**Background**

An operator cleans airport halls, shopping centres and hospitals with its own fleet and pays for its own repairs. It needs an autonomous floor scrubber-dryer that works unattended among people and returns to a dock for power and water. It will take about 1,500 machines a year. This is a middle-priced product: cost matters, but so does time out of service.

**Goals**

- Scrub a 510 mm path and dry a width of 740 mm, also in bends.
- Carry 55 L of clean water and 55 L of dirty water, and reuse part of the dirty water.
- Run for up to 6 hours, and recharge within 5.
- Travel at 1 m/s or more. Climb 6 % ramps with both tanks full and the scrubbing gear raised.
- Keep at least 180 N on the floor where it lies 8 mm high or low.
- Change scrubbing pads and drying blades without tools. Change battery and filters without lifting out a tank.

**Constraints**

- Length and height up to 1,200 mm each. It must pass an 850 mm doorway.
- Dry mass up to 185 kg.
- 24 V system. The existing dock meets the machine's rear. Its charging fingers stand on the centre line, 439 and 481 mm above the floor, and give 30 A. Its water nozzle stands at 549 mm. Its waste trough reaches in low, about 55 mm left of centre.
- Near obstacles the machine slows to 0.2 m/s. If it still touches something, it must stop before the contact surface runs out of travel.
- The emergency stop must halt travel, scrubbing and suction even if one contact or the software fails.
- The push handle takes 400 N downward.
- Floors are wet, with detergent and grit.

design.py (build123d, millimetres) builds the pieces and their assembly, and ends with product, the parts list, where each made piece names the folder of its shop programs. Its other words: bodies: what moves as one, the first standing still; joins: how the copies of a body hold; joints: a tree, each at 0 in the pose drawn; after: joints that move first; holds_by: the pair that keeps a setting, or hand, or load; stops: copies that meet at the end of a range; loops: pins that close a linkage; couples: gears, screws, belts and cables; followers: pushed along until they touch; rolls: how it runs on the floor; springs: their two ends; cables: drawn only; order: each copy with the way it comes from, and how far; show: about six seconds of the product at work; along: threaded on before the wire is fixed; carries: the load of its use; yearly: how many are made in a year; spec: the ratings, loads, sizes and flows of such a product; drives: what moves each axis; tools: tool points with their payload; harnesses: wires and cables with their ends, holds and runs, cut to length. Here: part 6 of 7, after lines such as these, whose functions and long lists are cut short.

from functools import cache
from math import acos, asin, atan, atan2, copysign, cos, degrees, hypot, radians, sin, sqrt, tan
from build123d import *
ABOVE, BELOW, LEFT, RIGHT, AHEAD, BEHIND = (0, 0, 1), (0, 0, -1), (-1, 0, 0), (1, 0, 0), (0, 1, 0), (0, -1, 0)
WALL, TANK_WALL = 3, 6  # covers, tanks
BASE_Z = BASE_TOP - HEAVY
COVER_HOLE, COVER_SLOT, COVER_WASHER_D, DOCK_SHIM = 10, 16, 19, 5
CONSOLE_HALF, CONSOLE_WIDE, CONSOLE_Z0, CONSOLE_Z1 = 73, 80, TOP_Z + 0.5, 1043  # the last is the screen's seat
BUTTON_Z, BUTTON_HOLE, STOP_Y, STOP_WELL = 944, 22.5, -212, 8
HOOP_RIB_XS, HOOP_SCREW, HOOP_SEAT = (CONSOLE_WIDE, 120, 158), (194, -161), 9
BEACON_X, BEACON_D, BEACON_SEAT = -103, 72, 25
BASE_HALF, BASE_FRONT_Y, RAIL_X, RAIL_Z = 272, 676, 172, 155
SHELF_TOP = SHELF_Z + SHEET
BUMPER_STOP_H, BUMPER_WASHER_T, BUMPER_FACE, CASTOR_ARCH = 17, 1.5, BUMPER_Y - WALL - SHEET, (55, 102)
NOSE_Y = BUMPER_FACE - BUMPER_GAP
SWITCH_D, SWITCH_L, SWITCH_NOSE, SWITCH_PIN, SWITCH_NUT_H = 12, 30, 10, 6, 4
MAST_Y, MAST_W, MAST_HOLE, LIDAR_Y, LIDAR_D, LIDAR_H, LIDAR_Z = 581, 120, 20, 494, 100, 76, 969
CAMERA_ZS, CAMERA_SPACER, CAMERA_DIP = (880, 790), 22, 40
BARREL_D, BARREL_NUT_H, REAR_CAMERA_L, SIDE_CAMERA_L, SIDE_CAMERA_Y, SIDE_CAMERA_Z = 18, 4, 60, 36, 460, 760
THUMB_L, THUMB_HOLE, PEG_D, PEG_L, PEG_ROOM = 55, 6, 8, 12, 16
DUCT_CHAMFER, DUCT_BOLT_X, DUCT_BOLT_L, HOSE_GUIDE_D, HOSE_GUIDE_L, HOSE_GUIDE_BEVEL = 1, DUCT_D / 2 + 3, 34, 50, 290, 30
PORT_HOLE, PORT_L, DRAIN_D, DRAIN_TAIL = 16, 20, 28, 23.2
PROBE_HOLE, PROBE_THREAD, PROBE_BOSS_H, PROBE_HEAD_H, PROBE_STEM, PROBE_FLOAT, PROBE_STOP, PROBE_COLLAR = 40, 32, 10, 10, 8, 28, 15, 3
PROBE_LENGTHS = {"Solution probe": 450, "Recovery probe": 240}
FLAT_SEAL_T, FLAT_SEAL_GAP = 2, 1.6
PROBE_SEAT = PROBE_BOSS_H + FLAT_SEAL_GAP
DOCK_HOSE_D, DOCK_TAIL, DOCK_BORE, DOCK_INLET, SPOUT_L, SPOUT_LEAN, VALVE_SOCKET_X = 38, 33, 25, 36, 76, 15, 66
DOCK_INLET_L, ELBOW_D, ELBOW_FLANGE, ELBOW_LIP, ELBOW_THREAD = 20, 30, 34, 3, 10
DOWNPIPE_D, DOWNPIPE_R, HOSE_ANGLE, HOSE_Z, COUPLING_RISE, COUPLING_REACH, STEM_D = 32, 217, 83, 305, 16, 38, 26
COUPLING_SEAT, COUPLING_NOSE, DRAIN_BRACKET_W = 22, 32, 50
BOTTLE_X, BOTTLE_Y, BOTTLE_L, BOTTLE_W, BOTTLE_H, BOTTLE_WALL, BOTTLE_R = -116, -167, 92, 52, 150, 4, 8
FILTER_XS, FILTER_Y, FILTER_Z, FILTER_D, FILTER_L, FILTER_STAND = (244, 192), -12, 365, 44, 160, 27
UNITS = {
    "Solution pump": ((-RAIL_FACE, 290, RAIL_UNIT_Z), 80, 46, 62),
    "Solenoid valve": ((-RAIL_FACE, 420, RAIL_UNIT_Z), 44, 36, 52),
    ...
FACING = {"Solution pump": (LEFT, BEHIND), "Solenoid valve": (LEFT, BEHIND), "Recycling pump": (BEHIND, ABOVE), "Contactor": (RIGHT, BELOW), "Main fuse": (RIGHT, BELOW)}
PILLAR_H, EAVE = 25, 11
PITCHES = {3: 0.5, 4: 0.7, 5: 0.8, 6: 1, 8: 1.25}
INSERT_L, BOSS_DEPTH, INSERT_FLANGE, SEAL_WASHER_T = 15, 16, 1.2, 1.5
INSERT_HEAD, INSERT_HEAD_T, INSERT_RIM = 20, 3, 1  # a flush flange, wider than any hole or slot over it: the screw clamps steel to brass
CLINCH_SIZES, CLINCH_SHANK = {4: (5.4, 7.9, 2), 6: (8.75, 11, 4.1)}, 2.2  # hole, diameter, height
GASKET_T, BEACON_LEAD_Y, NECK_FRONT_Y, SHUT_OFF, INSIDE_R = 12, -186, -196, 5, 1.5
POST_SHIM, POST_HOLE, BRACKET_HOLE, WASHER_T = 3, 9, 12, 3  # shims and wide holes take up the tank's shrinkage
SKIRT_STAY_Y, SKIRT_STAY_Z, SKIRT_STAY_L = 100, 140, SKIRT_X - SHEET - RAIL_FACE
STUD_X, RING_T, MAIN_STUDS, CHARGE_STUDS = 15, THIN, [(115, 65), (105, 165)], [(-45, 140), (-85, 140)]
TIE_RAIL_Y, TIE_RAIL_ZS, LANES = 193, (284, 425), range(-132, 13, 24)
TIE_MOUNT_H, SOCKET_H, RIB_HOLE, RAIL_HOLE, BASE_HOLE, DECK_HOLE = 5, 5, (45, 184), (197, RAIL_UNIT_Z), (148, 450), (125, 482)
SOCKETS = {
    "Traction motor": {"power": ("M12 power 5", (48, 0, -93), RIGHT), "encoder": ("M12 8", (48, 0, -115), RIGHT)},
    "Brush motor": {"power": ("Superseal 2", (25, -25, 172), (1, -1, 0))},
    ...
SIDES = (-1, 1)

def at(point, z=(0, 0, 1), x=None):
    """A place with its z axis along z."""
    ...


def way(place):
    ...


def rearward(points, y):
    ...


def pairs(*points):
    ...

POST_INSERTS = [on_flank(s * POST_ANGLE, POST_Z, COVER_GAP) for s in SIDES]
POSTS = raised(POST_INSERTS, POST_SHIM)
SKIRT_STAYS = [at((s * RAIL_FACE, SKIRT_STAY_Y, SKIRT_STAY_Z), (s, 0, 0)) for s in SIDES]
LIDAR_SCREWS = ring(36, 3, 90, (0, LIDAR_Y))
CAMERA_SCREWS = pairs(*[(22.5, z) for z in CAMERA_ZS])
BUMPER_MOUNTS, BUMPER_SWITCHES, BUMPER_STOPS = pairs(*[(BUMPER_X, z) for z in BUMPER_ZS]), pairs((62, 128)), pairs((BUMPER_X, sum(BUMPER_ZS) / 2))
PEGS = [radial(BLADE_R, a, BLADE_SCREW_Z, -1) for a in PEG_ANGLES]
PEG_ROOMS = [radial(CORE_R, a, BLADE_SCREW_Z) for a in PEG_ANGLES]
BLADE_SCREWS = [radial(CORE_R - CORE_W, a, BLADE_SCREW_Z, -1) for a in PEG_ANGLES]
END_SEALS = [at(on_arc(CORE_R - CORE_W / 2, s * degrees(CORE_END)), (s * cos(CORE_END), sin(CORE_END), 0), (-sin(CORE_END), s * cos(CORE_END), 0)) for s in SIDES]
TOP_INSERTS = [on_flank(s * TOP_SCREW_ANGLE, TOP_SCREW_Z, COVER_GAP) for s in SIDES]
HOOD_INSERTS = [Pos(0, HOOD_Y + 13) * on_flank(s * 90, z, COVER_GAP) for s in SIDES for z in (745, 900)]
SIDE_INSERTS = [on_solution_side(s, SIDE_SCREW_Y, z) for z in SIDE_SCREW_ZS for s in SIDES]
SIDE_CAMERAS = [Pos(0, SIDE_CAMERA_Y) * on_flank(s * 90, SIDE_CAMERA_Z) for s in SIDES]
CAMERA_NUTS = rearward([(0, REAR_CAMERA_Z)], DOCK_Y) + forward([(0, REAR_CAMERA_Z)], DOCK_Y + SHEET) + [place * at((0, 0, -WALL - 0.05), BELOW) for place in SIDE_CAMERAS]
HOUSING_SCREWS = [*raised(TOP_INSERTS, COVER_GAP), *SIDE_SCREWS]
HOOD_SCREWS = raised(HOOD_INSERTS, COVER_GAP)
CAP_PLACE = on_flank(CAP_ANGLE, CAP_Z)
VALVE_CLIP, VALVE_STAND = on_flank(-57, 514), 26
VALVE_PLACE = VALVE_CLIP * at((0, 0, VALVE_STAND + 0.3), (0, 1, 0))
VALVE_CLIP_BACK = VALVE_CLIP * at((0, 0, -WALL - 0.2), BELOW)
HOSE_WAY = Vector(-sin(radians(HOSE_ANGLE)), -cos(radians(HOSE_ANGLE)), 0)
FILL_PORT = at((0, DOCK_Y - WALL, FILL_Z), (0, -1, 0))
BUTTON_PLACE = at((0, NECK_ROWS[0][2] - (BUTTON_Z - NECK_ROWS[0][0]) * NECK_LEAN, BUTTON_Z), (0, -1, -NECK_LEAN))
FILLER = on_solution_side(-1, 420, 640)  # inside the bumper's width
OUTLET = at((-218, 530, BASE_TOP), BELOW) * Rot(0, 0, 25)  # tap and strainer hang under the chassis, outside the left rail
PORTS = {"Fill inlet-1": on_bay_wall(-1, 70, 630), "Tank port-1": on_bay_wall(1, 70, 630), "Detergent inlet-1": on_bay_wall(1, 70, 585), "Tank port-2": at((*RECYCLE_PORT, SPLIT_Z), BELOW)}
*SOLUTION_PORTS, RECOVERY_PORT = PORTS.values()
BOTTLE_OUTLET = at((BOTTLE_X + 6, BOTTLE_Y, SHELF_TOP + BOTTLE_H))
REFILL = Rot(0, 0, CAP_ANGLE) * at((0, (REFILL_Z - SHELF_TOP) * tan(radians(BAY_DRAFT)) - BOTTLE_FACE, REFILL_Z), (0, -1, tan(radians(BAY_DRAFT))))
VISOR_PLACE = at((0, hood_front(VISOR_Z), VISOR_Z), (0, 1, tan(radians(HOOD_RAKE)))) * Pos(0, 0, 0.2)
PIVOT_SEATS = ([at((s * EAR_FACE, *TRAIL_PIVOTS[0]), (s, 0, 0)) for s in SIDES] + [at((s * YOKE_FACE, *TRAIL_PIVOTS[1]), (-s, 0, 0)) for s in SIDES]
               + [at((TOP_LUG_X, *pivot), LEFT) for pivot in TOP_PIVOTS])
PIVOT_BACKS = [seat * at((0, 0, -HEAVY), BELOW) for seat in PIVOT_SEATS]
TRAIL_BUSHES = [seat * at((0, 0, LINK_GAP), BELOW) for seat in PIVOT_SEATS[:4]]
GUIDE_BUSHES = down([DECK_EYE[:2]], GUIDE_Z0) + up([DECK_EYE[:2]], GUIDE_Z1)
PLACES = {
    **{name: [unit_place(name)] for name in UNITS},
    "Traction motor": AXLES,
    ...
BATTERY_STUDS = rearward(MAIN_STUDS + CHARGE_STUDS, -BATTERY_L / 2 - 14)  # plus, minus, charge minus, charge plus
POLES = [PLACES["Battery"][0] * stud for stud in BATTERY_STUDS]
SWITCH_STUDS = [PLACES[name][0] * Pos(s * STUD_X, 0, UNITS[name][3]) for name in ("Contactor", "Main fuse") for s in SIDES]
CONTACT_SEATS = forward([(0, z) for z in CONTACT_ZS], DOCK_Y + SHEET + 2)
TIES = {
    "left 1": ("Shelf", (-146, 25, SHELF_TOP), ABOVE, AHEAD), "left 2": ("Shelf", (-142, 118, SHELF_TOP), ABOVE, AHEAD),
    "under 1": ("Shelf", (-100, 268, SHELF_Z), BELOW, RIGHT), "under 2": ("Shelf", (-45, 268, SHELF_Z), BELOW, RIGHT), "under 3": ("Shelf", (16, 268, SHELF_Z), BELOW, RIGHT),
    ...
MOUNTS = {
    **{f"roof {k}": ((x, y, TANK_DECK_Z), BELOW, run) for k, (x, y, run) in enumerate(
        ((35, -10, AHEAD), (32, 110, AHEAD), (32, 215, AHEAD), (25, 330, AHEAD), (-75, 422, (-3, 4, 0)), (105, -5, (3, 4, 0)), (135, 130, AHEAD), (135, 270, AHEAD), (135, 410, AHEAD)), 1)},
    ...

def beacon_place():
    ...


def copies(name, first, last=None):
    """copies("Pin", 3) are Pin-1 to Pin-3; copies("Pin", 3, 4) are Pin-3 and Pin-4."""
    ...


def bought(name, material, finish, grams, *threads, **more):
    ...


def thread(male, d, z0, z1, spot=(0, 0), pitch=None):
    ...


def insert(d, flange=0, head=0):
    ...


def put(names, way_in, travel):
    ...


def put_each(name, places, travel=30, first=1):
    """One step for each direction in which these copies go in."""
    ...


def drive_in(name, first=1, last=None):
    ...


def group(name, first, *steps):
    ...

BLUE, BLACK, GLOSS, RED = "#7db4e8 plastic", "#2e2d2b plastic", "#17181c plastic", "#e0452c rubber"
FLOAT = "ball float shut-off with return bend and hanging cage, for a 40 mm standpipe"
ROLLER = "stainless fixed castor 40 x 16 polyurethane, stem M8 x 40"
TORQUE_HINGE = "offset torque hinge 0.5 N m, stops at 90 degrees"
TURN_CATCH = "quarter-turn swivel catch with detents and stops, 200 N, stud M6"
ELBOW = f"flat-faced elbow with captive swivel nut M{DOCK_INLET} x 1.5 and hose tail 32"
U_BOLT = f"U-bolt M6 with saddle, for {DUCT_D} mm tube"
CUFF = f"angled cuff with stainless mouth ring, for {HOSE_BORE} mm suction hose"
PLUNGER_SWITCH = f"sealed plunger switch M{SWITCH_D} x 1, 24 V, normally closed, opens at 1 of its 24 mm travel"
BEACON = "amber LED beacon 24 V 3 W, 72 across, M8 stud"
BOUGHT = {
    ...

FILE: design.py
    **{name: {"bought": "ISO4032 M5", "material": "stainless steel"} for name in ("Keeper nut", "Blower nut", "Roller bracket nut")},
    **{f"{name} clinch nut": bought(f"self-clinching nut M{d}, knurled shank 2.2", "zinc steel", "zinc steel", grams, thread(False, d, -CLINCH_SHANK, CLINCH_SIZES[d][2])) for name, d, grams in (("Small", 4, 0.8), ("Large", 6, 2.7))},
    **{name: bought(f"rubber stop 25 x {height}, stud M6 x 10", "rubber CR", "black rubber", height, thread(True, 6, 0, -10)) for name, height in (("Swing stop", 15), ("Bumper stop", BUMPER_STOP_H))},
    "Knob washer": bought("nylon washer 8.4 x 36 x 4", "PA6", "#d5402b plastic", 4),
    "Knob": bought("star knob 36, M8 threaded bush", "PA6", "black plastic", 22, thread(False, 8, 0, 16)),
    "Roller fork": bought(ROLLER, "stainless steel", "stainless steel", 45, thread(True, 8, 26, 65.5)),
    "Roller wheel": bought(ROLLER, "polyurethane", "dark grey", 20),
    "Roller nut": {"bought": "ISO4032 M8", "material": "brass", "finish": "brass"},
    "Hose cuff": bought(CUFF, "rubber EPDM", "black rubber", 45),
    "Cuff ring": bought(CUFF, "stainless steel", "stainless steel", 4),
    "Foot insert": insert(8, head=INSERT_HEAD), "Roof insert": insert(6, head=INSERT_HEAD), "Post insert": insert(6),
    "Tank washer": {"bought": "ISO7093 M8", "material": "stainless steel"},
    "Deck washer": {"bought": "ISO7093 M6", "material": "stainless steel"},
    **{name: {"bought": "ISO4032 M6", "material": "stainless steel"} for name in ("Dock head nut", "Duct nut")},
    "Dock shim": bought(f"slotted shim pack 6.4 x 20, made up from 0 to {2 * DOCK_SHIM} thick at fitting", "stainless steel", "stainless steel", 9),
    "Duct bolt": bought(U_BOLT, "stainless steel", "stainless steel", 30, *[{"male": True, "d": 6, "pitch": PITCHES[6], "from": [s * DUCT_BOLT_X, -14, 0], "to": [s * DUCT_BOLT_X, -DUCT_BOLT_L, 0]} for s in SIDES]),
    "Duct saddle": bought(U_BOLT, "PA6", "black plastic", 10),
    "Post shim": bought("slotted shim pack 6.4 x 22, made up from 0 to 6 thick at fitting", "stainless steel", "blackened steel", 8),
    "Post washer": bought(f"heavy washer 6.4 x 17 x {WASHER_T}, DIN 7349", "stainless steel", "blackened steel", 5),
    "Bracket washer": bought(f"heavy washer 6.4 x 22 x {WASHER_T}", "stainless steel", "stainless steel", 8),
    "Lid gasket": bought("self-adhesive hollow EPDM sponge seal 11 x 12, 0.1 N a mm of length at 30 %, joined to a ring", "foam", "black rubber", 25),
    "Cover insert": insert(5, INSERT_FLANGE), "Hinge insert": insert(5), "Deck insert": insert(5), "Grip insert": insert(5), "Bottle insert": insert(5),
    "Duct clip": bought("snap-in pipe clip 38, stud M6", "PA6", "black plastic", 8, thread(True, 6, 0, -6)),
    "Valve clip": bought("snap-in pipe clip 28, stud M6", "PA6", "black plastic", 8, thread(True, 6, 0, -12)),
    "Actuator clip": bought("snap-in pipe clip 33, stud M6", "PA6", "black plastic", 10, thread(True, 6, 0, -8)),
    "Exhaust hose": bought("wire-helix air hose 36 x 42, bends to R 55, 620 long", "rubber EPDM", "black rubber", 240),
    "Exhaust clamp": bought("stepless ear clamp 42", "stainless steel", "stainless steel", 8, flexible=True),
    "Valve clip washer": bought("large washer 6.4 x 18 x 1.6", "stainless steel", "stainless steel", 3),
    "Valve clip nut": {"bought": "ISO4032 M6", "material": "stainless steel"},
    "Duct grommet": bought("tank pipe seal with lead-in funnel, for 38 mm pipe, hole 48", "rubber EPDM", "black rubber", 20),
    "Debris bag": bought("inlet bend 38 with mesh debris bag", "PP", "white plastic", 80),
    "Float shut off": bought(FLOAT, "PP", "white plastic", 85),
    "Float ball": bought(FLOAT, "PP", "white plastic", 10),
    "Blower": bought("brushless bypass vacuum blower 24 V 300 W, 13 kPa, with driver and hard-wired enable", "aluminium and steel", "aluminium", 2300),
    "Blower mount": bought("isolating grommet 16 x 17 with flanged steel sleeve for M5", "rubber CR", "black rubber", 6),
    "Outlet valve": bought("spin-weld tank outlet with shut-off tap and strainer, for 8 mm tube", "HDPE", "grey plastic", 70),
    "Filler": bought("spin-weld filler neck 38 with vented cap", "HDPE", BLUE, 35),
    **{name: bought(f"spin-weld push-in tank port for {d} mm tube", "HDPE", "white plastic", 7) for name, d in (("Fill inlet", 12), ("Tank port", 8), ("Detergent inlet", 6))},
    "Drain spigot": bought("spin-weld hose spigot 32", "HDPE", "white plastic", 14),
    "Dock drain hose": bought("wire-helix suction hose 32 x 38, bends to R 55, 580 long", "rubber EPDM", "black rubber", 220),
    "Dock hose clamp": bought("stepless ear clamp 38", "stainless steel", "stainless steel", 7, flexible=True),
    "Drain coupling": bought("socket-fusion elbow 32 with quick coupling 26, O-ring and collet, bulkhead M32", "HDPE", "black plastic", 55, thread(True, COUPLING_NOSE, COUPLING_SEAT, COUPLING_REACH, pitch=1.5)),
    "Coupling nut": bought("panel nut M32 x 1.5", "PA6", "grey plastic", 5, thread(False, COUPLING_NOSE, 0, 6, pitch=1.5)),
    "Hose stem": bought("quick-coupling stem 26 with 22 mm hose tail", "acetal (POM)", "black plastic", 13),
    "Drain hose": bought("wire-helix suction hose 22 x 28, bends to R 24, 290 long", "rubber EPDM", "black rubber", 80),
    "Hose clamp": bought("stepless ear clamp 28", "stainless steel", "stainless steel", 6, flexible=True),
    "Drain valve": bought("brass ball valve with 22 mm hose tail and ring handle", "brass", "brass", 240),
    "Drain cap": bought("dust cap 24", "rubber EPDM", "black rubber", 11),
    **{name + part: bought(f"reed level probe {length} long with magnet float {PROBE_FLOAT}, screw-in M32", "PP", "white plastic", *rest) for name, length in PROBE_LENGTHS.items()
       for part, rest in (("", (30 + length // 8, thread(True, PROBE_THREAD, PROBE_SEAT, -4, pitch=1.5))), (" float", (9,)))},
    "Probe boss": bought("spin-weld tank boss M32 x 1.5", "HDPE", "white plastic", 12, thread(False, PROBE_THREAD, PROBE_BOSS_H, -TANK_WALL, pitch=1.5)),
    "Probe seal": bought("flat seal 32.2 x 41 x 2", "rubber EPDM", "black rubber", 1),
    "Solution pump": bought("diaphragm pump 24 V 15 W, IP65, 2 L/min, push-in ports 8", "PP and steel", "black plastic", 620),
    "Solenoid valve": bought("water solenoid valve 24 V 5 W, IP65, closed at rest, push-in ports 8", "PP and steel", "blue plastic", 130),
    "Dosing pump": bought("peristaltic dosing pump 24 V 5 W", "PP and steel", "blue plastic", 210),
    "Bottle outlet": bought("spin-weld push-in tank port for 6 mm tube, vented, with dip tube", "HDPE", "white plastic", 9),
    "Refill coupling": bought("spin-weld self-sealing quick coupling, 8 mm bore", "HDPE", "white plastic", 12),
    "Recycling pump": bought("peristaltic pump 24 V 25 W, 1 L/min, push-in ports 8", "PP and steel", "black plastic", 560),  # at rest its rollers shut the tube
    "Sediment filter": bought(f"in-line sediment filter 20 micron, {FILTER_D} x {FILTER_L}, push-in ports 8", "PP", "white plastic", 110),
    "Carbon filter": bought(f"in-line activated carbon filter, {FILTER_D} x {FILTER_L}, push-in ports 8", "PP", "white plastic", 170),
    "Filter clip": bought(f"snap-in pipe clip {FILTER_D}, stud M6", "PA6", "black plastic", 10, thread(True, 6, 0, -8)),
    "Fill port": bought("dock water coupling with check valve, bulkhead M14", "acetal (POM)", "#2a35b0 plastic", 16, thread(True, 14, 0, -22, pitch=1.5)),
    "Fill port nut": bought("panel nut M14 x 1.5", "PA6", "grey plastic", 2, thread(False, 14, 0, 6, pitch=1.5)),
    "Contact stud": bought("brass stud M8 x 80", "brass", "brass", 32, thread(True, 8, 55, 80)),
    **{name: bought(f"insulating cap for {nut}", "rubber EPDM", "black rubber", 1) for name, nut in (("Contact cap", "a thin M8 nut"), ("Pole cap", "an M8 nut"), ("Stud cap", "an M6 nut"))},
    "Insulating bush": bought("nylon shoulder washer M8", "PA6", "white plastic", 1),
    "Pole nut": {"bought": "ISO4032 M8", "material": "brass", "finish": "brass"},
    "Stud nut": {"bought": "ISO4032 M6", "material": "brass", "finish": "brass"},
    "Tie mount": bought("self-adhesive cable tie mount 19 x 19", "PA6", "white plastic", 1),
    "Deck grommet": bought("open grommet for a 44 mm hole in 3 mm sheet", "rubber EPDM", "black rubber", 5),
    "Rib grommet": bought("open grommet for a 20 mm hole in 5 mm plate", "rubber EPDM", "black rubber", 2),
    "Base grommet": bought("open grommet for a 30 mm hole in 6 mm plate", "rubber EPDM", "black rubber", 4),
    "Mast grommet": bought(f"open grommet for a {MAST_HOLE} mm hole in 3 mm sheet", "rubber EPDM", "black rubber", 2),
    "Lidar grommet": bought("open grommet for a 105 mm hole in 3 mm sheet", "rubber EPDM", "black rubber", 11),
    "Drain elbow": bought(ELBOW, "PP", "grey plastic", 20),
    "Elbow nut": bought(ELBOW, "PP", "grey plastic", 9, thread(False, DOCK_INLET, -FLAT_SEAL_GAP - ELBOW_THREAD, 2, pitch=1.5)),
    "Elbow seal": bought("flat seal 26 x 34 x 2", "rubber EPDM", "black rubber", 1),
    "Contact nut": {"bought": "ISO4035 M8", "material": "brass", "finish": "brass"},
    "Dock valve": bought("motor ball valve DN25, 24 V 5 W, shuts without power, bulkhead M36", "PP", "grey plastic", 380, thread(True, DOCK_INLET, 0, -DOCK_INLET_L, pitch=1.5)),
    "Dock valve nut": bought("panel nut M36 x 1.5", "PA6", "grey plastic", 5, thread(False, DOCK_INLET, 0, 6, pitch=1.5)),
    **{name: bought(f"hexagon standoff M{d} x {length:.0f}, male and female", "stainless steel", "stainless steel", grams, thread(True, d, 0, -stud), thread(False, d, length, length - 2.5 * d))
       for name, d, length, stud, grams in (("Skirt stay", 6, SKIRT_STAY_L, 8, 74), ("Cover pillar", 3, PILLAR_H, 6, 5))},
    "Cover washer": bought(f"steel-backed rubber washer 5.3 x {COVER_WASHER_D} x 1.5, black", "rubber EPDM", "black rubber", 2),
    "Bumper washer": bought("nylon washer 4.3 x 12 x 1.5", "PA6", "black plastic", 0.2),
    "Switch nut": bought("panel nut M12 x 1", "stainless steel", "stainless steel", 4, thread(False, SWITCH_D, 0, SWITCH_NUT_H, pitch=1)),
    "Bumper switch": bought(PLUNGER_SWITCH, "stainless steel", "stainless steel", 28, thread(True, SWITCH_D, SWITCH_NOSE, -SWITCH_L, pitch=1)),
    "Switch plunger": bought(PLUNGER_SWITCH, "stainless steel", "stainless steel", 8),
    "Touch screen": bought("10.1 inch touch screen, USB-C, 5 V 5 W, with sealing tape", "glass", "#0c0e12 plastic", 380),
    "Stop button": bought("short one-piece emergency stop button 22 mm, 18 deep, 40 mm head, twist release, 2 NC on solder tabs", "PA6", "red plastic", 30, thread(True, 22, 0, -12, pitch=1.5)),
    "Power button": bought("stainless push button 22 mm, 24 V, IP67", "stainless steel", "stainless steel", 28, thread(True, 22, 0, -12, pitch=1.5)),
    "Button nut": bought("panel nut M22 x 1.5", "PA6", "grey plastic", 2, thread(False, 22, 0, 4, pitch=1.5)),
    "Beacon clamp screw": {"bought": "ISO4762 M4x35", "material": "stainless steel", "finish": "blackened steel"},
    "Beacon base": bought(BEACON, "ABS", "black plastic", 70, thread(True, 8, 0, -9)),
    "Beacon lens": bought(BEACON, "PC", "#f5a915 plastic", 25),
    "Hinge foot": bought(TORQUE_HINGE, "zinc", "black paint", 45),
    "Hinge leaf": bought(TORQUE_HINGE, "zinc", "black paint", 22),
    "Catch post": bought(TURN_CATCH, "zinc", "black paint", 24, thread(True, 6, 0, -11)),
    "Catch bar": bought(TURN_CATCH, "zinc", "black paint", 24),
    "Battery": bought("LiFePO4 battery 25.6 V 120 Ah with BMS protection, thermistors, breaker, switched charge port, 10 A auxiliary output and CAN", "steel and cells", "#27476e paint", 28000,
                      *[{"male": True, "d": 8, "pitch": PITCHES[8], "from": list(stud.position), "to": list((stud * Pos(0, 0, 12)).position)} for stud in BATTERY_STUDS]),
    "Board standoff": {"bought": "STANDOFF M3x10"},
    "Traction driver": bought("two-axis brushless servo driver 24 V, 2 x 10 A, 25 A peak, two-channel safe torque off, brake outputs on a supply of their own, two forward-inhibit inputs, CAN", "aluminium", "black paint", 520),
    "Brush driver": bought("two-channel dc motor driver 24 V, 2 x 10 A, 20 A peak, hard-wired enable, CAN", "aluminium", "black paint", 340),
    **{name: bought(kind, "PA6 and copper", finish, grams, *[thread(True, 6, UNITS[name][3], UNITS[name][3] + 11, p) for p in pairs((STUD_X, 0))])
       for name, kind, finish, grams in (("Contactor", "sealed dc contactor 100 A with mirror contact, coil 24 V 6 W", "grey plastic", 380), ("Main fuse", "MIDI fuse 50 A in holder", "red plastic", 70))},
    "Inertial unit": bought("inertial measuring unit 5 V 0.5 W, serial", "aluminium", "#c8641e paint", 45),
    "Computer": bought("32 TOPS robot computer 24 V 40 W with CAN, 4G and Wi-Fi", "aluminium", "dark grey paint", 1300),
    "Lidar": bought("32-beam 3D lidar, 150 m, 24 V 10 W", "aluminium", "#1a1c22 paint", 800, *[thread(False, 4, 0, 9, (x, y - LIDAR_Y)) for x, y in LIDAR_SCREWS]),
    **{name: bought(f"depth camera USB 5 V 3 W, {looks}", "aluminium", "aluminium", 75, *[{"male": False, "d": 3, "pitch": 0.5, "from": [x, 0, 0], "to": [x, 7, 0]} for x, _ in CAMERA_SCREWS[:2]])
       for name, looks in (("Forward camera", "level"), ("Floor camera", f"angled {CAMERA_DIP} degrees"))},
    **{name: bought(f"time-of-flight depth camera USB 5 V 1.5 W, 120 x 100 degrees, barrel M18 x {length}", "aluminium", "black paint", grams, thread(True, BARREL_D, 0, length - 1, pitch=1))
       for name, length, grams in (("Rear camera", REAR_CAMERA_L, 40), ("Side camera", SIDE_CAMERA_L, 30))},
    "Camera spacer": bought(f"round spacer 3.2 x 8 x {CAMERA_SPACER}", "aluminium", "aluminium", 2.5),
    "Camera nut": bought("panel nut M18 x 1", "PA6", "grey plastic", 1, thread(False, BARREL_D, 0, BARREL_NUT_H, pitch=1)),
}


def axle_steps(k, side):
    """Gear motor, axle cartridge and wheel of the left (k = 1) or right side."""
    out, inward, a, b = (side, 0, 0), (-side, 0, 0), 2 * k - 1, 2 * k
    return [
        group(f"spindle {k}", f"Wheel shaft-{k}", put([f"Bearing inner ring-{a}", f"Bearing outer ring-{a}"], inward, 60), put([f"Bearing inner ring-{b}", f"Bearing outer ring-{b}"], out, 60),
              put(f"Bearing housing-{k}", out, 90), put(f"Seal sleeve-{k}", out, 45), put(f"Shaft seal-{k}", out, 45), put(copies("Key", a, b), AHEAD, 10)),
        {"put": [f"Traction motor-{k}", f"Traction output-{k}"], "path": [[-side * 9, 0, 0], [0, 0, -140]]},
        put(f"@spindle {k}", out, 50), *drive_in("Drive screw", 4 * k - 3, 4 * k),
        put([f"Wheel centre-{k}", f"Tyre-{k}"], out, 70), put(f"End washer-{k}", out, 10), *drive_in("Wheel bolt", k, k),
    ]


def disc_steps(k):
    return [
        put([f"Brush motor-{k}", f"Brush motor shaft-{k}"], ABOVE, 60), *drive_in("Brush motor screw", 4 * k - 3, 4 * k),
        put(f"Drive hub-{k}", BELOW, 40), put(copies("Magnet", 3 * k - 2, 3 * k), BELOW, 10), put(f"Hub washer-{k}", BELOW, 25), *drive_in("Hub screw", k, k),
    ]


def pad_steps(k, side):
    return [
        group(f"pad {k}", f"Pad holder-{k}", put(f"Keeper-{k}", ABOVE, 35), *drive_in("Keeper screw", k, k), put(f"Keeper nut-{k}", ABOVE, 25), put(f"Floor pad-{k}", BELOW, 20), put(f"Pad retainer-{k}", BELOW, 30)),
        put(f"@pad {k}", BELOW, 40), put(f"Deck skirt-{k}", (side, 0, 0), 280),
    ]


def pivot_steps(first, last):
    """Shoulder screws of the squeegee's links, with their washers and lock nuts."""
    return [step for name, places, travel in (("Thrust washer", PIVOT_SEATS[:4], 25), ("Shoulder screw", PIVOT_SEATS, 25), ("Pivot lock nut", PIVOT_BACKS, 10)) for step in put_each(name, places[first - 1:last], travel, first)]


def link_steps(k):
    n = 4 * k - 3
    return group(f"link {k}", f"Deck link-{k}", *[put(copies("Rod lug", 2), ABOVE, 35)] * (k == 2), put([f"Pivot bush-{n}", f"Pivot bush-{n + 2}"], LEFT, 10), put([f"Pivot bush-{n + 1}", f"Pivot bush-{n + 3}"], RIGHT, 10))


RAILS, LEG_COPIES = ["Pump rail-1", "Side rail-1"], ["Shelf leg-1", "Fuse leg-1", *copies("Shelf leg", 2, 5)]
ORDER = [
    # The chassis is welded and coated, and the robot is built on a stand
    {"put": ["Base plate-1"]}, put(RAILS, BELOW, 20), put("King post-1", BELOW, 20), put(["Axle rib-1", "Cross rib-1", "Nose plate-1", "Castor pedestal-1"], BELOW, 160),
    *[group(f"leg {k}", leg, put(f"Large clinch nut-{k}", BELOW, 10), *[put(copies("Small clinch nut", 24, 29), LEFT, 10)] * (leg == "Fuse leg-1")) for k, leg in enumerate(LEG_COPIES, 1)], *[put(f"@leg {k}", ABOVE, 20) for k in range(1, 7)],
    put([*copies("Link post", 2), "Battery stop-1", "Drain bracket-1", "Hose guide-1"], ABOVE, 70), put(copies("Tie rail", 2), BEHIND, 40),
    group("filter post", "Filter post-1", put(copies("Small clinch nut", 9, 10) + copies("Large clinch nut", 8, 11), AHEAD, 10)), put("@filter post", ABOVE, 20),
    put(["Rib grommet-1", *copies("Swing stop", 2)], BEHIND, 12), put("Base grommet-1", ABOVE, 12), put(["Base grommet-2", *copies("Tie mount", 12, 13)], LEFT, 12), put(copies("Tie mount", 17, 18), BELOW, 10),
    {"put": ["Tie mount-10"], "path": [[0, 0, -8], [0, 55, 0], [0, 0, -110]]},
    # Running gear
    put("Duct clip-1", BELOW, 20), put("Suction duct-1", BELOW, 900), put("Duct saddle-1", ABOVE, 520), put("Duct bolt-1", AHEAD, 60), put(copies("Duct nut", 2), BEHIND, 15), *axle_steps(1, -1), *axle_steps(2, 1),
    # Brush deck
    link_steps(1), link_steps(2),
    group("deck", "Deck plate-1", put(copies("Deck cheek", 2), ABOVE, 20), put("@link 1", AHEAD, 70), put("@link 2", AHEAD, 70), put(copies("Link pin", 3, 4), LEFT, 72), put(copies("Link pin clip", 3, 4), ABOVE, 16),
          put([*copies("Water nozzle", 2), "Water tee-1"], ABOVE, 25), *disc_steps(1), *disc_steps(2)),
    put("@deck", BELOW, 240), *[{"put": [f"Link pin-{k}"], "path": [[s * 72, 0, 0], [0, 0, rise]]} for k, s, rise in ((1, -1, -200), (2, 1, 300))], put(copies("Link pin clip", 2), ABOVE, 16),
    *pad_steps(1, -1), *pad_steps(2, 1), put(["Castor plate-1", "Castor fork-1", "Castor wheel-1"], BELOW, 30), *drive_in("Castor screw"),
    # Squeegee
    group("swing", "Swing bracket-1", put("Swing hub-1", AHEAD, 20), put("Swing lug-1", BEHIND, 20), put("Swing bush-1", BELOW, 35), put("Swing bush-2", ABOVE, 25)),
    put("@swing", BELOW, 60), put("End washer-3", BELOW, 20), *drive_in("King bolt"),
    *[group(f"trailing link {k}", f"Trailing link-{k}", *[put(f"Pivot bush-{n + 8}", way(TRAIL_BUSHES[n - 1]), 10) for n in (k, k + 2)]) for k in (1, 2)],
    put("@trailing link 1", LEFT, 10), put("@trailing link 2", RIGHT, 10), *pivot_steps(1, 2),
    group("yoke", "Squeegee yoke-1", put([*copies("Yoke ear", 2), "Yoke lug-1"], ABOVE, 20)), put("@yoke", BEHIND, 100), *pivot_steps(3, 4), put("Top link-1", LEFT, 15), *pivot_steps(5, 6),
    *[group(f"end {k}", f"End clamp-{k}", put(f"End peg-{k}", way(PEG_ROOMS[k + 3]), 20)) for k in (1, 2)],
    *[group(f"roller {k}", [f"Roller fork-{k}", f"Roller wheel-{k}"], put(f"Roller nut-{k + 2}", ABOVE, 25)) for k in (1, 2)],
    group("squeegee", "Beam top-1", put("Beam wall-1", BELOW, 10), put("Spigot-1", ABOVE, 20), *put_each("Blade peg", PEGS[:4], 10), put(copies("Knob stud", 2) + copies("Roller stud", 4), BELOW, 30),
          *[{"put": [name], "path": [[0, PEG_L + 4, 0], [0, 0, -60]]} for name in ("Rear blade-1", "Squeegee core-1")], put("Front blade-1", AHEAD, 20), put("Front strap-1", AHEAD, 20),
          *[put(f"@end {k}", way(PEG_ROOMS[k + 3]), 20) for k in (1, 2)], *put_each("Blade screw", BLADE_SCREWS, THUMB_L + 2),
          put(copies("End cap", 2), ABOVE, 10), *drive_in("Beam screw"), *put_each("End seal", END_SEALS, 10), *drive_in("End seal screw"),
          put(copies("Roller bracket", 2), ABOVE, 20), put(copies("Roller bracket nut", 4), ABOVE, 15), *[put(f"@roller {k}", BELOW, 90) for k in (1, 2)], put(copies("Roller nut", 2), ABOVE, 15)),
    put("@squeegee", BEHIND, 150), put(copies("Knob washer", 2), ABOVE, 25), put(copies("Knob", 2), ABOVE, 25), put(["Hose cuff-1", "Cuff ring-1"], ABOVE, 25),
    # Filters, pumps, fuse, deck actuator and shelf
    put(copies("Filter clip", 4), BEHIND, 12), *[{"put": [name], "path": [[0, -22, 0], [12, -14, 0], [120, 0, 0]]} for name in ("Carbon filter-1", "Sediment filter-1")],
    put("Battery strap-1", ABOVE, 20), *drive_in("Strap screw"), *[put(f"{name}-1", out, 30) for name, (out, _) in FACING.items()], *drive_in("Pump screw"), *drive_in("Fuse screw"),
    group("deck actuator", ["Actuator-1", "Actuator rod-1"], put("Deck fork head-1", ABOVE, 25), put("Eye pin-1", RIGHT, 40), put("Actuator pin clip-1", ABOVE, 14)),
    put("@deck actuator", ABOVE, 60), put("Rod pin-1", LEFT, 58), put("Actuator pin clip-3", ABOVE, 14), *[put(name, ABOVE, 10) for name in ("Seat washer-1", "Deck spring-1", "Load cell-1")],
    *drive_in("Base unit screw"),
    group("bottle", "Detergent bottle-1", put(copies("Bottle insert", 2), BELOW, 20), put("Bottle outlet-1", ABOVE, BOTTLE_H), put("Refill coupling-1", way(REFILL), 15)),
    group("shelf", "Shelf-1", put("Shelf rib-1", BELOW, 15), put("Plunger guide-1", ABOVE, 35), *put_each("Pivot bush", GUIDE_BUSHES, 10, 13),
          put(copies("Board standoff", 9) + copies("Small clinch nut", 8), BELOW, 15), put(copies("Small clinch nut", 22, 23), BEHIND, 10),
          put([f"{name}-1" for name, unit in UNITS.items() if unit[0][2] == SHELF_TOP], ABOVE, 20), *drive_in("Shelf unit screw"), put(["Control board-1", "Power board-1"], ABOVE, 60), *drive_in("Board screw"),
          put(copies("Cover pillar", 4), ABOVE, 10), put("@bottle", ABOVE, 20), *drive_in("Bottle screw")),
    put("@shelf", ABOVE, 260), *drive_in("Shelf screw"), put("Deck plunger-1", ABOVE, 70), put("Bus bar-1", RIGHT, 15), put(copies("Stud nut", 4), RIGHT, 15),
    *[put([f"Bumper switch-{k}", f"Switch plunger-{k}"], AHEAD, 35) for k in (1, 2)], put(copies("Switch nut", 2), AHEAD, 40), put(copies("Switch nut", 3, 4), BEHIND, 26),
    put(copies("Stud cap", 4), RIGHT, 12), put("Fuse cover-1", RIGHT, 70), *drive_in("Fuse cover screw"),
    put("Control cover-1", ABOVE, 40), *drive_in("Control cover screw"), put("Power cover-1", ABOVE, 140), *drive_in("Power cover screw"),
    # Tanks
    group("solution tank", "Solution tank-1", put(copies("Foot insert", 6), BELOW, 25), put(copies("Roof insert", 4) + copies("Deck insert", 2), ABOVE, 25), *put_each("Cover insert", SIDE_INSERTS),
          *[put(name, way(place), 15) for name, place in zip(PORTS, SOLUTION_PORTS)], put("Outlet valve-1", way(OUTLET), 15), put("Filler-1", way(FILLER), 20),
          put("Probe boss-1", ABOVE, 15), put("Probe seal-1", ABOVE, 10), put(["Solution probe-1", "Solution probe float-1"], ABOVE, 470)),
    put("@solution tank", ABOVE, 740), put(copies("Tank washer", 6), BELOW, 10), *drive_in("Solution tank screw"),
    group("tank deck", "Tank deck-1", put(copies("Small clinch nut", 20, 21), BELOW, 10), put(copies("Blower stud", 3) + copies("Dock stud", 2), ABOVE, 35)),
    group("blower", "Blower-1", put([*copies("Blower mount", 3), "Blower gasket-1"], ABOVE, 12), put("Exhaust hose-1", AHEAD, 25), {"put": ["Exhaust clamp-1"], "in_place": "opened"}),
    group("standpipe", "Standpipe-1", put("Tank baffle-1", RIGHT, 20)),
    # The recovery tank gets its deck, blower, exhaust hose and cables on the bench; as it comes down, the hose is fed into its guide
    group("recovery tank", "Recovery tank-1", put(copies("Foot insert", 7, 14), BELOW, 25), put(copies("Roof insert", 5, 10) + copies("Hinge insert", 4), ABOVE, 25),
          *put_each("Cover insert", TOP_INSERTS + HOOD_INSERTS, first=5), *put_each("Post insert", POST_INSERTS), put("Grip insert-1", BEHIND, 30),
          put("@standpipe", ABOVE, 320), put(["Cable tube-1", *copies("Tank stay", 5)], BELOW, 320), put(["Tank port-2", "Drain spigot-1", "Downpipe-1", "Probe boss-2"], BELOW, 25),
          put("Probe seal-2", BELOW, 10), put(["Recovery probe-1", "Recovery probe float-1"], BELOW, 260), put("Duct grommet-1", BELOW, 15),
          put("@tank deck", BELOW, 400), put(copies("Tank washer", 7, 14), BELOW, 10), *drive_in("Recovery tank screw"), put("Drain coupling-1", BELOW, 25),
          put(copies("Tie mount", 9) + copies("Tie mount", 14, 16), BELOW, 15), put(copies("Deck grommet", 2), ABOVE, 10), put("@blower", BELOW, 40), put(copies("Blower nut", 3), BELOW, 15)),
    put("@recovery tank", ABOVE, 560), put(copies("Deck washer", 4), ABOVE, 10), *drive_in("Tank deck screw"), put("Coupling nut-1", HOSE_WAY, 20),
    # Battery, squeegee actuator and dock plate go in from the rear with the tanks in place, as in service
    put("Battery-1", BEHIND, 400), put("Battery clamp-1", BEHIND, 20), *drive_in("Battery screw"),
    group("squeegee actuator", ["Squeegee actuator-1", "Squeegee actuator rod-1"], put("Fork head-1", ABOVE, 25), put("Eye pin-2", AHEAD, 40), put("Actuator pin clip-2", ABOVE, 14)),
    {"put": ["@squeegee actuator"], "path": [[0, 0, -14], [0, -100, 0]]}, put("Fork nut-1", ABOVE, 15),
    # Dock plate; the outer contact nuts and the pole nuts are tightened once their leads lie under them
    *[group(f"contact {k}", f"Charge contact-{k}", put(f"Contact stud-{k}", AHEAD, 20)) for k in (1, 2)],
    group("dock", "Dock plate-1", put(copies("Small clinch nut", 11, 19), AHEAD, 10), put("Large clinch nut-7", BEHIND, 10),
          put(copies("Contact carrier", 2), BEHIND, 20), *drive_in("Carrier screw"), put("@contact 1", BEHIND, 95), put("@contact 2", BEHIND, 95),
          put(copies("Insulating bush", 2), AHEAD, 25), put(copies("Contact nut", 2), AHEAD, 20), put(copies("Contact nut", 3, 4), AHEAD, 20), put(copies("Contact cap", 2), AHEAD, 10),
          put(["Rear panel-1", "Dock pocket-1"], BEHIND, 20), *drive_in("Panel screw"), *drive_in("Pocket screw"),
          put(["Fill port-1", "Dock valve-1", "Rear camera-1"], BEHIND, 90), put("Camera nut-1", BEHIND, 55), put(["Fill port nut-1", "Dock valve nut-1", "Camera nut-2", "Actuator clip-1"], AHEAD, 25), put("Drain cover-1", BEHIND, 70), *drive_in("Drain cover screw"),
          put("Elbow seal-1", AHEAD, 10), put(["Drain elbow-1", "Elbow nut-1"], AHEAD, 20)),
    put(copies("Pole nut", 4), BEHIND, 15), put(copies("Pole cap", 4), BEHIND, 12), put("@dock", BEHIND, 90),
    *[{"put": [f"Dock foot screw-{k}"], "path": [[0, 0, 12], [s * 45, 0, 0], [0, -100, 0]]} for k, s in enumerate(SIDES, 1)],
    put(copies("Dock shim", 2), LEFT, 15), put(copies("Deck washer", 5, 6), BELOW, 20), put(copies("Dock head nut", 2), BELOW, 20),
    {"put": ["Dock drain hose-1"], "in_place": "threaded"}, {"put": copies("Dock hose clamp", 2), "in_place": "opened"},  # from the open rear; ear clamps go on with their hoses
    {"put": ["Float shut off-1", "Float ball-1"], "path": [[0, 0, 23], [0, 16, 0], [0, 0, 190]]}, put("Debris bag-1", ABOVE, 240),

    # Computer and sensors
    put("Computer-1", ABOVE, 20), *drive_in("Computer screw"),
    group("mast", "Sensor mast-1", put("Mast grommet-1", BEHIND, 10), put("Lidar-1", ABOVE, 10), *drive_in("Lidar screw")), put("@mast", ABOVE, 40), *drive_in("Mast screw"),
    put(copies("Camera spacer", 2), AHEAD, 10), put(["Forward camera-1", "Floor camera-1"], AHEAD, 20), *drive_in("Floor camera screw"), *drive_in("Camera screw"),
    # Handle, console and lid
    group("handle", "Console bracket-1", put("Handlebar-1", BELOW, 30), *drive_in("Bar screw"),
          put("Console neck-1", BELOW, 90), *drive_in("Neck screw"), put("Power button-1", way(BUTTON_PLACE), 18), put("Button nut-2", tuple(-Vector(way(BUTTON_PLACE))), 30)),
    put("@handle", ABOVE, 120), put(copies("Bracket washer", 4), ABOVE, 10), *drive_in("Bracket screw"),
    *[put(f"Post shim-{k}", -Plane(post).y_dir, 30) for k, post in enumerate(POSTS, 1)], *put_each("Post washer", POSTS, 20), *drive_in("Post screw"), put("Tie mount-11", ABOVE, 10),
    group("console", "Console-1", put(["Stop button-1", "Touch screen-1"], ABOVE, 30), put("Button nut-1", BELOW, 40)), put("@console", ABOVE, 60), *drive_in("Console screw"),
    {"put": copies("Hoop screw", 2), "path": [[0, 0, -45], [0, -120, 0]]},
    put("Beacon clamp-1", way(beacon_place()), 20), put("Beacon clamp cap-1", tuple(-Vector(way(beacon_place()))), 20),
    put(copies("Beacon clamp screw", 2), tuple(-Vector(way(beacon_place()))), 37), put(["Beacon base-1", "Beacon lens-1"], way(beacon_place()), 40),
    group("lid", "Tank lid-1", put("Lid gasket-1", BELOW, 15)), put("@lid", ABOVE, 20), *[put([f"Hinge foot-{k}", f"Hinge leaf-{k}"], ABOVE, 30) for k in (1, 2)], *drive_in("Hinge screw"), *drive_in("Lid screw"),
    *[put([f"Catch post-{k}", f"Catch bar-{k}"], ABOVE, 15) for k in (1, 2)],
    # Covers
    group("hood", "Sensor hood-1", put("Visor-1", way(VISOR_PLACE), 10), put("Lidar grommet-1", ABOVE, 10), *put_each("Side camera", SIDE_CAMERAS, 45), *put_each("Camera nut", CAMERA_NUTS[2:], 45, 3)),
    put("@hood", ABOVE, 380), *put_each("Cover washer", HOOD_SCREWS, 10, 7), *drive_in("Hood screw"),
    put(copies("Pivot bush", 15, 18) + copies("Bumper stop", 2), AHEAD, 20), put(copies("Bumper rod", 4), BEHIND, 46), put(copies("Bumper spring", 4), AHEAD, 40), put("Bumper plate-1", AHEAD, 20),
    put("Bumper-1", AHEAD, 220), put(copies("Bumper washer", 4), AHEAD, 10), *drive_in("Bumper screw"),
    *put_each("Skirt stay", SKIRT_STAYS, 12), put("Left skirt-1", LEFT, 60), put("Right skirt-1", RIGHT, 60), *drive_in("Skirt screw"), *drive_in("Skirt stay screw"),
    group("housing", "Rear housing-1", put("Valve clip-1", way(VALVE_CLIP), 15),
          put("Valve clip washer-1", way(VALVE_CLIP_BACK), 15), put("Valve clip nut-1", way(VALVE_CLIP_BACK), 15)),
    put("@housing", BEHIND, 420), *put_each("Cover washer", HOUSING_SCREWS, 10), *drive_in("Housing screw"), put("Service cap-1", way(CAP_PLACE), 12), put("Tank grip-1", BEHIND, 40), *drive_in("Grip screw"),
    # The drain hose plugs in from outside, so that the housing comes off without it
    group("drain hose", "Drain hose-1", put("Hose stem-1", -HOSE_WAY, 25), {"put": ["Hose clamp-1"], "in_place": "opened"}), put("@drain hose", HOSE_WAY, 60),
    put("Drain valve-1", way(VALVE_PLACE), 40), {"put": ["Hose clamp-2"], "in_place": "opened"}, put("Drain cap-1", way(VALVE_PLACE), 15),
]


# ---------------------------------------------------------------- wiring and hoses

# The control board's sockets: the units that each reaches, with their nets in the order of the pins
LOOMS = {
    "J1": {"battery": "VBAT GND CANH KEY VBAT GND CANL GND"},
    "J2": {"deck": "DECK_A DECK_B +3V3 DECK_POT GND", "cell": "+5V CELL GND", "pump": "WATER PUMP", "valve": "WATER VALVE", "left": "BUMP_L GND", "right": "BUMP_R GND"},
    "J3": {"driver": "ENABLE GND COIL_P CANH CANL BUMP_L BUMP_R"},
    "J4": {"imu": "+5V GND IMU_TX IMU_RX"},
    "J5": {"computer": "+24V GND CANH CANL", "clean": "CLEAN GND", "dirty": "DIRTY GND", "blower": "BLOWER GND ENABLE"},
    "J6": {"stop": "LOOP COIL_P ARMED ENABLE", "button": "KEY GND", "beacon": "LOOP BEACON"},
    "J7": {"lift": "LIFT_A LIFT_B +3V3 LIFT_POT GND", "drain": "WATER DRAIN", "filter": "WATER FILTER", "doser": "WATER DOSER", "coil": "COIL_P COIL_N MIRROR GND"},
    "J8": {"bus": "ENABLE SENSE"},
}
AMPS = {"deck": 1.5, "lift": 1, "pump": 0.6, "valve": 0.2, "doser": 0.2, "computer": 2.7, "stop": 0.27, "beacon": 0.15, "drain": 0.2, "filter": 1, "coil": 0.25, "driver": 1}  # on each unit's first two pins
AMPS["battery"] = 4.5  # on each of two pairs: 9 A with everything on at once
SECOND_PAIRS = {("battery", 5): 4.5, ("battery", 6): 4.5, ("stop", 3): 1.1, ("stop", 4): 1.1}
COLOURS = {"GND": "black", "VBAT": "red", "+24V": "red", "WATER": "red", "LOOP": "red", "+5V": "orange", "+3V3": "violet", "CANH": "yellow", "CANL": "green"}


def end(copy, by, place, **more):
    return {"on": copy, "by": by, "at": list(place.position), "out": list(way(place)), "row": list(Plane(place).x_dir), **more}


def socket(name, key, k=1, kind=None, **more):
    plug, point, out = SOCKETS[kind or name][key]
    return end(f"{name}-{k}", plug, PLACES[name][k - 1] * at(point, out) * Pos(0, 0, SOCKET_H), **more)


def ring_end(copy, size, place, out, **more):
    return {"on": copy, "by": f"ring M{size}", "at": list(place.position), "out": list(out), "row": list(way(place)), **more}


def port(name):
    return end(name, "fitting", PORTS[name] * Pos(0, 0, PORT_L))


def on_board(name, ref, **more):
    return {"board": f"{name} board-1", "ref": ref, **more}


def hold(name, d):
    if name in MOUNTS:
        copy, (point, normal, run), d = f"Tie mount-{list(MOUNTS).index(name) + 1}", MOUNTS[name], d + 2 * TIE_MOUNT_H
    elif name in TIES:
        copy, (point, normal, run) = f"{TIES[name][0]}-1", TIES[name][1:]
    else:
        rail, lane = map(int, name.split()[1::2])
        copy, point, normal, run = f"Tie rail-{rail}", (LANES[lane], TIE_RAIL_Y, TIE_RAIL_ZS[rail - 1]), AHEAD, BELOW
    return {"tie": copy, "at": list(Vector(point) + Vector(normal) * (d / 2 + 0.3)), "along": list(Vector(run).normalized()), **({"after": ON_DOCK} if name == "dock" else {})}


def harness(name, after, ends, runs, d, cover=None, **conductors):
    """d is the thickest bundle that is tied down."""
    holds = {stop: hold(stop, d) for run in runs for stop in run if isinstance(stop, str) and stop not in ends}
    return {"name": name, "after": after, "ends": ends, "holds": holds, "runs": [{"via": run, "cover": cover} if cover else run for run in runs], **conductors}


def loom(name, laid, ref, ends, runs, d, **plug):
    pins = [(unit, k, net, AMPS.get(unit, 0.05) if k < 3 else SECOND_PAIRS.get((unit, k), 0.05)) for unit, nets in LOOMS[ref].items() for k, net in enumerate(nets.split(), 1)]
    wires = [[net, f"board.{n}", f"{unit}.{k}", f"AWG{20 if amps > 2 else 22} {COLOURS.get(net, ('white', 'blue', 'grey', 'brown')[k % 4])}", amps]
             for n, (unit, k, net, amps) in enumerate(pins, 1)]
    return harness(name, laid, {"board": on_board("Control", ref, **plug), **ends}, runs, d, "braid", wires=wires)


def lead(name, after, a, b, via, size, amps, *nets, d=7.3, cover=None):
    """Single wires from a to b; each net is followed by its colour."""
    wires = [[net.split()[0], f"a.{k}", f"b.{k}", f"{size} {net.split()[1]}", amps] for k, net in enumerate(nets, 1)]
    return harness(name, after, {"a": a, "b": b}, [["a", *via, "b"]], d, cover, wires=wires)


def cable(name, after, a, b, via, kind, d, *cores, **more):
    cores = [[net, str(k), str(k), colour, amps] for k, (net, colour, amps) in enumerate(cores, 1)]
    return harness(name, after, {"a": a, "b": b}, [["a", *via, "b"]], d, cables=[{"kind": kind, "d": d, "from": "a", "to": "b", **({"cores": cores} if cores else {}), **more}])


def hose(name, after, a, b, via, d=8):
    return cable(name, after, a, b, via, "PU hose", d)


def wheel_cables(k, side, power, encoder):
    plugs = [(socket("Traction driver", f"{use} {k}", keyed="tied in its own lane"), socket("Traction motor", use, k, row=list(RIGHT), exit=list(ABOVE))) for use in ("power", "encoder")]
    phases = [(f"{phase}{k}", colour, 8) for phase, colour in zip("UVW", ("brown", "black", "grey"))]
    signals = [(f"{net}{k}", colour, 0.05) for net, colour in zip("VCC GND ENC_A ENC_B HALL_U HALL_V HALL_W NTC".split(), "red black white brown green yellow blue grey".split())]
    return [cable(f"{side} wheel power", ON_SHELF, *plugs[0], power, "5x1.5 cable", 8, *phases, (f"BRAKE{k}+", "red", 0.5), (f"BRAKE{k}-", "blue", 0.5)),
            cable(f"{side} wheel encoder", ON_SHELF, *plugs[1], encoder, "8x0.14 screened cable", 5.4, *signals)]


ON_SHELF, ON_BASE, ON_TANK, ON_TOP = "Bus bar-1", "Base unit screw-1", "Solution tank screw-1", "Camera screw-1"
ON_BATTERY, ON_DOCK = "Battery screw-1", "Dock foot screw-1"
ON_BENCH, TANK_DOWN = "Blower nut-1", "Tank deck screw-1"  # tied under the tank deck beforehand; plugged in from the open rear once it is down
HARNESSES = [
    lead("Battery plus", ON_SHELF, ring_end("Battery-1", 8, POLES[0], RIGHT, after=ON_BATTERY), ring_end("Main fuse-1", 6, SWITCH_STUDS[3], BEHIND), [120, [190, -162, 275]], "16 mm2 flex", 40, "BAT red"),
    lead("Battery minus", ON_SHELF, ring_end("Battery-1", 8, POLES[1], ABOVE, after=ON_BATTERY), on_board("Power", "J2", by="ring M5", out=list(BEHIND)),
         [120, [106, -155, 445], "minus 1", 125, "minus 2", 130, "minus 3", 145, [48, 200, 474]], "16 mm2 flex", 40, "GND black"),
    lead("Switched plus", ON_SHELF, ring_end("Contactor-1", 6, SWITCH_STUDS[0], BEHIND), on_board("Power", "J1", by="ring M5", out=list(RIGHT)),
         [180, [180, -168, 425], "plus 1", 125, "plus 2", 120, "plus 3", 195, [126, 200, 475], "plus", 82], "16 mm2 flex", 40, "BUS red"),
    lead("Charge minus", "@dock", ring_end("Contact nut-1", 8, CONTACT_SEATS[0] * Pos(0, 0, 4), LEFT), ring_end("Battery-1", 8, POLES[2], ABOVE), [120, [-42, -190, 415]], "6 mm2 flex", 30, "CHARGE- black"),
    lead("Charge plus", "@dock", ring_end("Contact nut-2", 8, CONTACT_SEATS[1] * Pos(0, 0, 4), LEFT), ring_end("Battery-1", 8, POLES[3], ABOVE), [185, [-68, -206, 462], [-84, -175, 405]], "6 mm2 flex", 30, "CHARGE+ red"),
    lead("Brush supply", ON_SHELF, on_board("Power", "J3", keyed="by its length"), socket("Brush driver", "supply"), [150, [15, 306, 560]], "AWG12 silicone", 12, "GND black", "BRUSH red"),
    lead("Traction supply", ON_SHELF, on_board("Power", "J4", keyed="by its length"), socket("Traction driver", "supply"), [270, [62, 258, 548], [2, 135, 552]], "AWG12 silicone", 16, "GND black", "TRACTION red"),
    lead("Blower supply", ON_SHELF, on_board("Power", "J5", keyed="by its length"), socket("Blower", "power", keyed="by a coloured ring"), [330, [100, 335, 555], [-35, 345, 560]], "AWG14 silicone", 12, "GND black", "VACUUM red"),
    *wheel_cables(1, "Left", [112, [-108, 178, 473], "rail 2 lane 1", 145, "rail 1 lane 1", 255, [-103, 168, 196], [-90, 105, 184]], [115, [-84, 178, 473], "rail 2 lane 2", 145, "rail 1 lane 2", 255, [-80, 168, 196], [-68, 105, 184]]),
    *wheel_cables(2, "Right", [112, [-36, 178, 473], "rail 2 lane 4", 145, "rail 1 lane 4", 285, [-12, 172, 198], [60, 105, 182]], [115, [-60, 178, 473], "rail 2 lane 3", 145, "rail 1 lane 3", 285, [-40, 170, 198], [36, 105, 182]]),
    *[lead(f"{side} brush", ON_SHELF, socket("Brush driver", f"power {k}", keyed="tied in its own lane"), socket("Brush motor", "power", k, keyed="by a coloured ring"), [155, [s * 18 - 12, 225, 482], f"rail 2 lane {4 + k}", 295, [s * 13, 200, 275], [s * 45, 224, 220]],
           "AWG16 silicone", 6, f"BRUSH{k}+ red", f"BRUSH{k}- black", d=6, cover="braid") for k, s, side in ((1, -1, "Left"), (2, 1, "Right"))],
    cable("Driver link", ON_SHELF, socket("Traction driver", "on"), socket("Brush driver", "in"), [270, [-103, 140, 548], [-101, 280, 548]], "4x0.14 screened twisted cable", 4.4,
          ("CANH", "yellow", 0.05), ("CANL", "green", 0.05), ("GND", "black", 0.05), ("ENABLE", "white", 0.05)),
    loom("Battery loom", ON_SHELF, "J1", {"battery": socket("Battery", "aux", after=ON_BATTERY)}, [["board", 130, [108, 22, 484], "aux 1", 145, "aux 2", 230, [156, -212, 460], [135, -200, 365], "battery"]], 6.6),
    loom("Front loom", "Bumper switch-1", "J2",
         {"deck": socket("Actuator", "power"), "cell": socket("Load cell", "signal"), "pump": socket("Solution pump", "power", keyed="by its length"), "valve": socket("Solenoid valve", "power", keyed="by its length"),
          **{side: end(f"Bumper switch-{k}", "M8 3", place, keyed="by a coloured ring", exit=list(ABOVE)) for k, side, place in zip((1, 2), ("left", "right"), rearward(BUMPER_SWITCHES, NOSE_Y - SWITCH_L))}},
         [["board", 105, [-105, 0, 482], "left 1", 100, "left 2", 180, [-140, 200, 468], [-130, 255, 463], "under 1", 60, "under 2", 65, "under 3", 140, "under 4", 135, [160, 385, 445], "leg 1", 102, "leg 2",
           340, [*BASE_HOLE, BASE_Z], [95, 462, 176], [48, 485, 183], [45, 515, 184], "nose"],
          ["left 2", 120, [-132, 178, 470], "rail 2 lane 0", 145, "rail 1 lane 0", 200, [-142, RAIL_HOLE[0], 195], [-RAIL_X, *RAIL_HOLE], "side 1"], ["side 1", 85, [-264, 250, 186], "pump"],
          ["side 1", 155, [-250, 300, 194], "side 2", 95, [-276, 392, 188], "valve"], ["under 2", 90, [-4, 290, 458], "cell"], ["under 2", 140, [-8, 278, 415], "deck"],
          *[["nose", 130, [s * 30, 618, 190], side] for s, side in zip(SIDES, ("left", "right"))]], 8.6),
    loom("Driver loom", ON_SHELF, "J3", {"driver": socket("Traction driver", "in")}, [["board", 130, [-36, 12, 520], [-44, 28, 545], "driver"]], 5),
    loom("Inertial loom", ON_SHELF, "J4", {"imu": socket("Inertial unit", "signal")}, [["board", 165, [128, -35, 495], [135, 30, 530], "imu"]], 4),
    loom("Tank loom", ON_BENCH, "J5", {"computer": socket("Computer", "supply", after=ON_TOP), "clean": socket("Solution probe", "signal", kind="Level probe", after=ON_TOP), "dirty": socket("Recovery probe", "signal", kind="Level probe"), "blower": socket("Blower", "signal")},
         [["board", 265, [16, 15, 520], [33, -45, 650], "roof 1", 125, "roof 2", 110, "roof 3", 120, "roof 4", 150, "roof 5"], ["roof 1", 145, [36, 35, 630], [15, 42, 612], "dirty"], ["roof 2", 175, [34, 185, 630], "blower"],
          ["roof 5", 140, [-122, 476, 690], [-115, 482, 720], "computer"], ["roof 5", 250, [-128, 488, 692], [-138, 525, 776], "clean"]], 7, after=TANK_DOWN),
    loom("Console loom", "Tie mount-11", "J6",
         {"stop": end("Stop button-1", "solder", at((0, STOP_Y + 1.4, CONSOLE_Z1 - STOP_WELL - 22), AHEAD), pitch=4), "button": end("Power button-1", "screw", BUTTON_PLACE * at((0, 11, -11), AHEAD), pitch=4),
          "beacon": end("Beacon base-1", "lead", beacon_place() * at((0, BEACON_D / 2 - 1, BEACON_SEAT + 13), AHEAD))},
         [["board", 635, [-8, 12, 520], [-6, -76, 650], [-4, -80, 690], [-4, -76, 995], [-2, -97, 1016], "console"], ["console", 110, [0, -165, 1011], "stop"], ["console", 170, [12, -190, 1010], [8, -230, 1000], "button"],
          ["console", 200, [-20, -172, 1010], [-HOOP_RIB_XS[0], BEACON_LEAD_Y, 1007], [-100, -208, 1006], "beacon"]], 6),
    loom("Rear loom", ON_SHELF, "J7",
         {"lift": socket("Squeegee actuator", "power", kind="Actuator", after=ON_DOCK), "drain": socket("Dock valve", "power", after=ON_DOCK), "filter": socket("Recycling pump", "power", keyed="by its length"),
          "doser": socket("Dosing pump", "power", keyed="by its length"), "coil": socket("Contactor", "coil")},
         [["board", 100, [132, -95, 482], "rear", 140, [130, -206, 468], "dock", 215, [70, -190, 290], [36, -165, 255], "drain"], ["rear", 170, [140, -206, 466], [120, -185, 425], "lift"],
          ["rear", 210, [146, -210, 462], [188, -178, 385], "coil"], ["board", 145, "filter"], ["board", 235, [135, -115, 545], [110, -150, 590], "doser"]], 6),
    loom("Precharge loom", ON_SHELF, "J8", {"bus": on_board("Power", "J6")}, [["board", 70, "bus 1", 100, "bus 2", 170, "bus 3", 95, [28, 335, 515], "bus"]], 3.6),
    cable("Screen cable", ON_BENCH, socket("Computer", "screen", after=ON_TOP), socket("Touch screen", "data"),
          [150, [132, 484, 710], [132, 465, 672], "roof 9", 145, "roof 8", 145, "roof 7", 150, "roof 6", 530, [35, -60, 655], [7, -70, 700], [5, -72, 1000]], "USB cable", 4, amps=1),
    cable("Lidar cable", ON_TOP, socket("Computer", "lidar"), socket("Lidar", "data"), [140], "Cat6 cable with supply", 6, amps=0.5),
    cable("Forward camera cable", ON_TOP, socket("Computer", "Forward camera"), socket("Forward camera", "data", kind="Camera"), [155, [20, 497, 855]], "USB cable", 4, amps=0.6),
    cable("Floor camera cable", ON_TOP, socket("Computer", "Floor camera"), socket("Floor camera", "data", kind="Camera"), [165, [52, 492, 822], [15, 535, 800]], "USB cable", 4, amps=0.6),
    *[cable(f"{side} camera cable", ON_TOP, socket("Computer", f"Side camera {k}"), socket("Side camera", "data", k, "Barrel camera"), [235, [s * 80, 535, 830], [s * 125, 475, 780]], "USB cable", 4, amps=0.3)
      for k, s, side in ((1, -1, "Left"), (2, 1, "Right"))],
    cable("Rear camera cable", ON_BENCH, socket("Computer", "Rear camera", after=ON_TOP), socket("Rear camera", "data", kind="Barrel camera", after=ON_DOCK),
          [275, [150, 505, 735], [128, 490, 700], [118, 465, 668], "roof 12", 245, "roof 11", 155, "roof 10", 245, [55, -70, 660], [8, -125, 610]], "USB cable", 4, amps=0.3),
    hose("Pump hose", ON_TANK, end("Outlet valve-1", "fitting", OUTLET * at((0, 32, 28), AHEAD)), socket("Solution pump", "in"), [180, [-246, 440, 165]]),
    hose("Valve hose", ON_BASE, socket("Solution pump", "out"), socket("Solenoid valve", "in"), [58]),
    hose("Deck hose", ON_BASE, socket("Solenoid valve", "out"), socket("Water tee", "in"), [280, [-85, 400, 165], [-54, 315, 110]]),
    *[hose(f"{side.title()} nozzle hose", "Water tee-1", socket("Water tee", side), socket("Water nozzle", "in", k), [length]) for k, side, length in ((1, "left", 42), (2, "right", 146))],
    hose("Bottle hose", ON_BASE, end("Bottle outlet-1", "fitting", BOTTLE_OUTLET * Pos(0, 0, PORT_L)), socket("Dosing pump", "in"), [290, [-70, -170, 676], [20, -175, 650]], 6),
    hose("Detergent hose", ON_TANK, socket("Dosing pump", "out"), port("Detergent inlet-1"), [320, [66, -115, 588], [112, 45, 585]], 6),
    hose("Fill hose", ON_TANK, end("Fill port-1", "fitting", FILL_PORT * at((0, 0, -22), BELOW), after=ON_DOCK), port("Fill inlet-1"), [360, [-55, -85, 585], [-110, 35, 625]], 12),
    hose("Filter hose", TANK_DOWN, port("Tank port-2"), socket("Recycling pump", "in"), [140]),
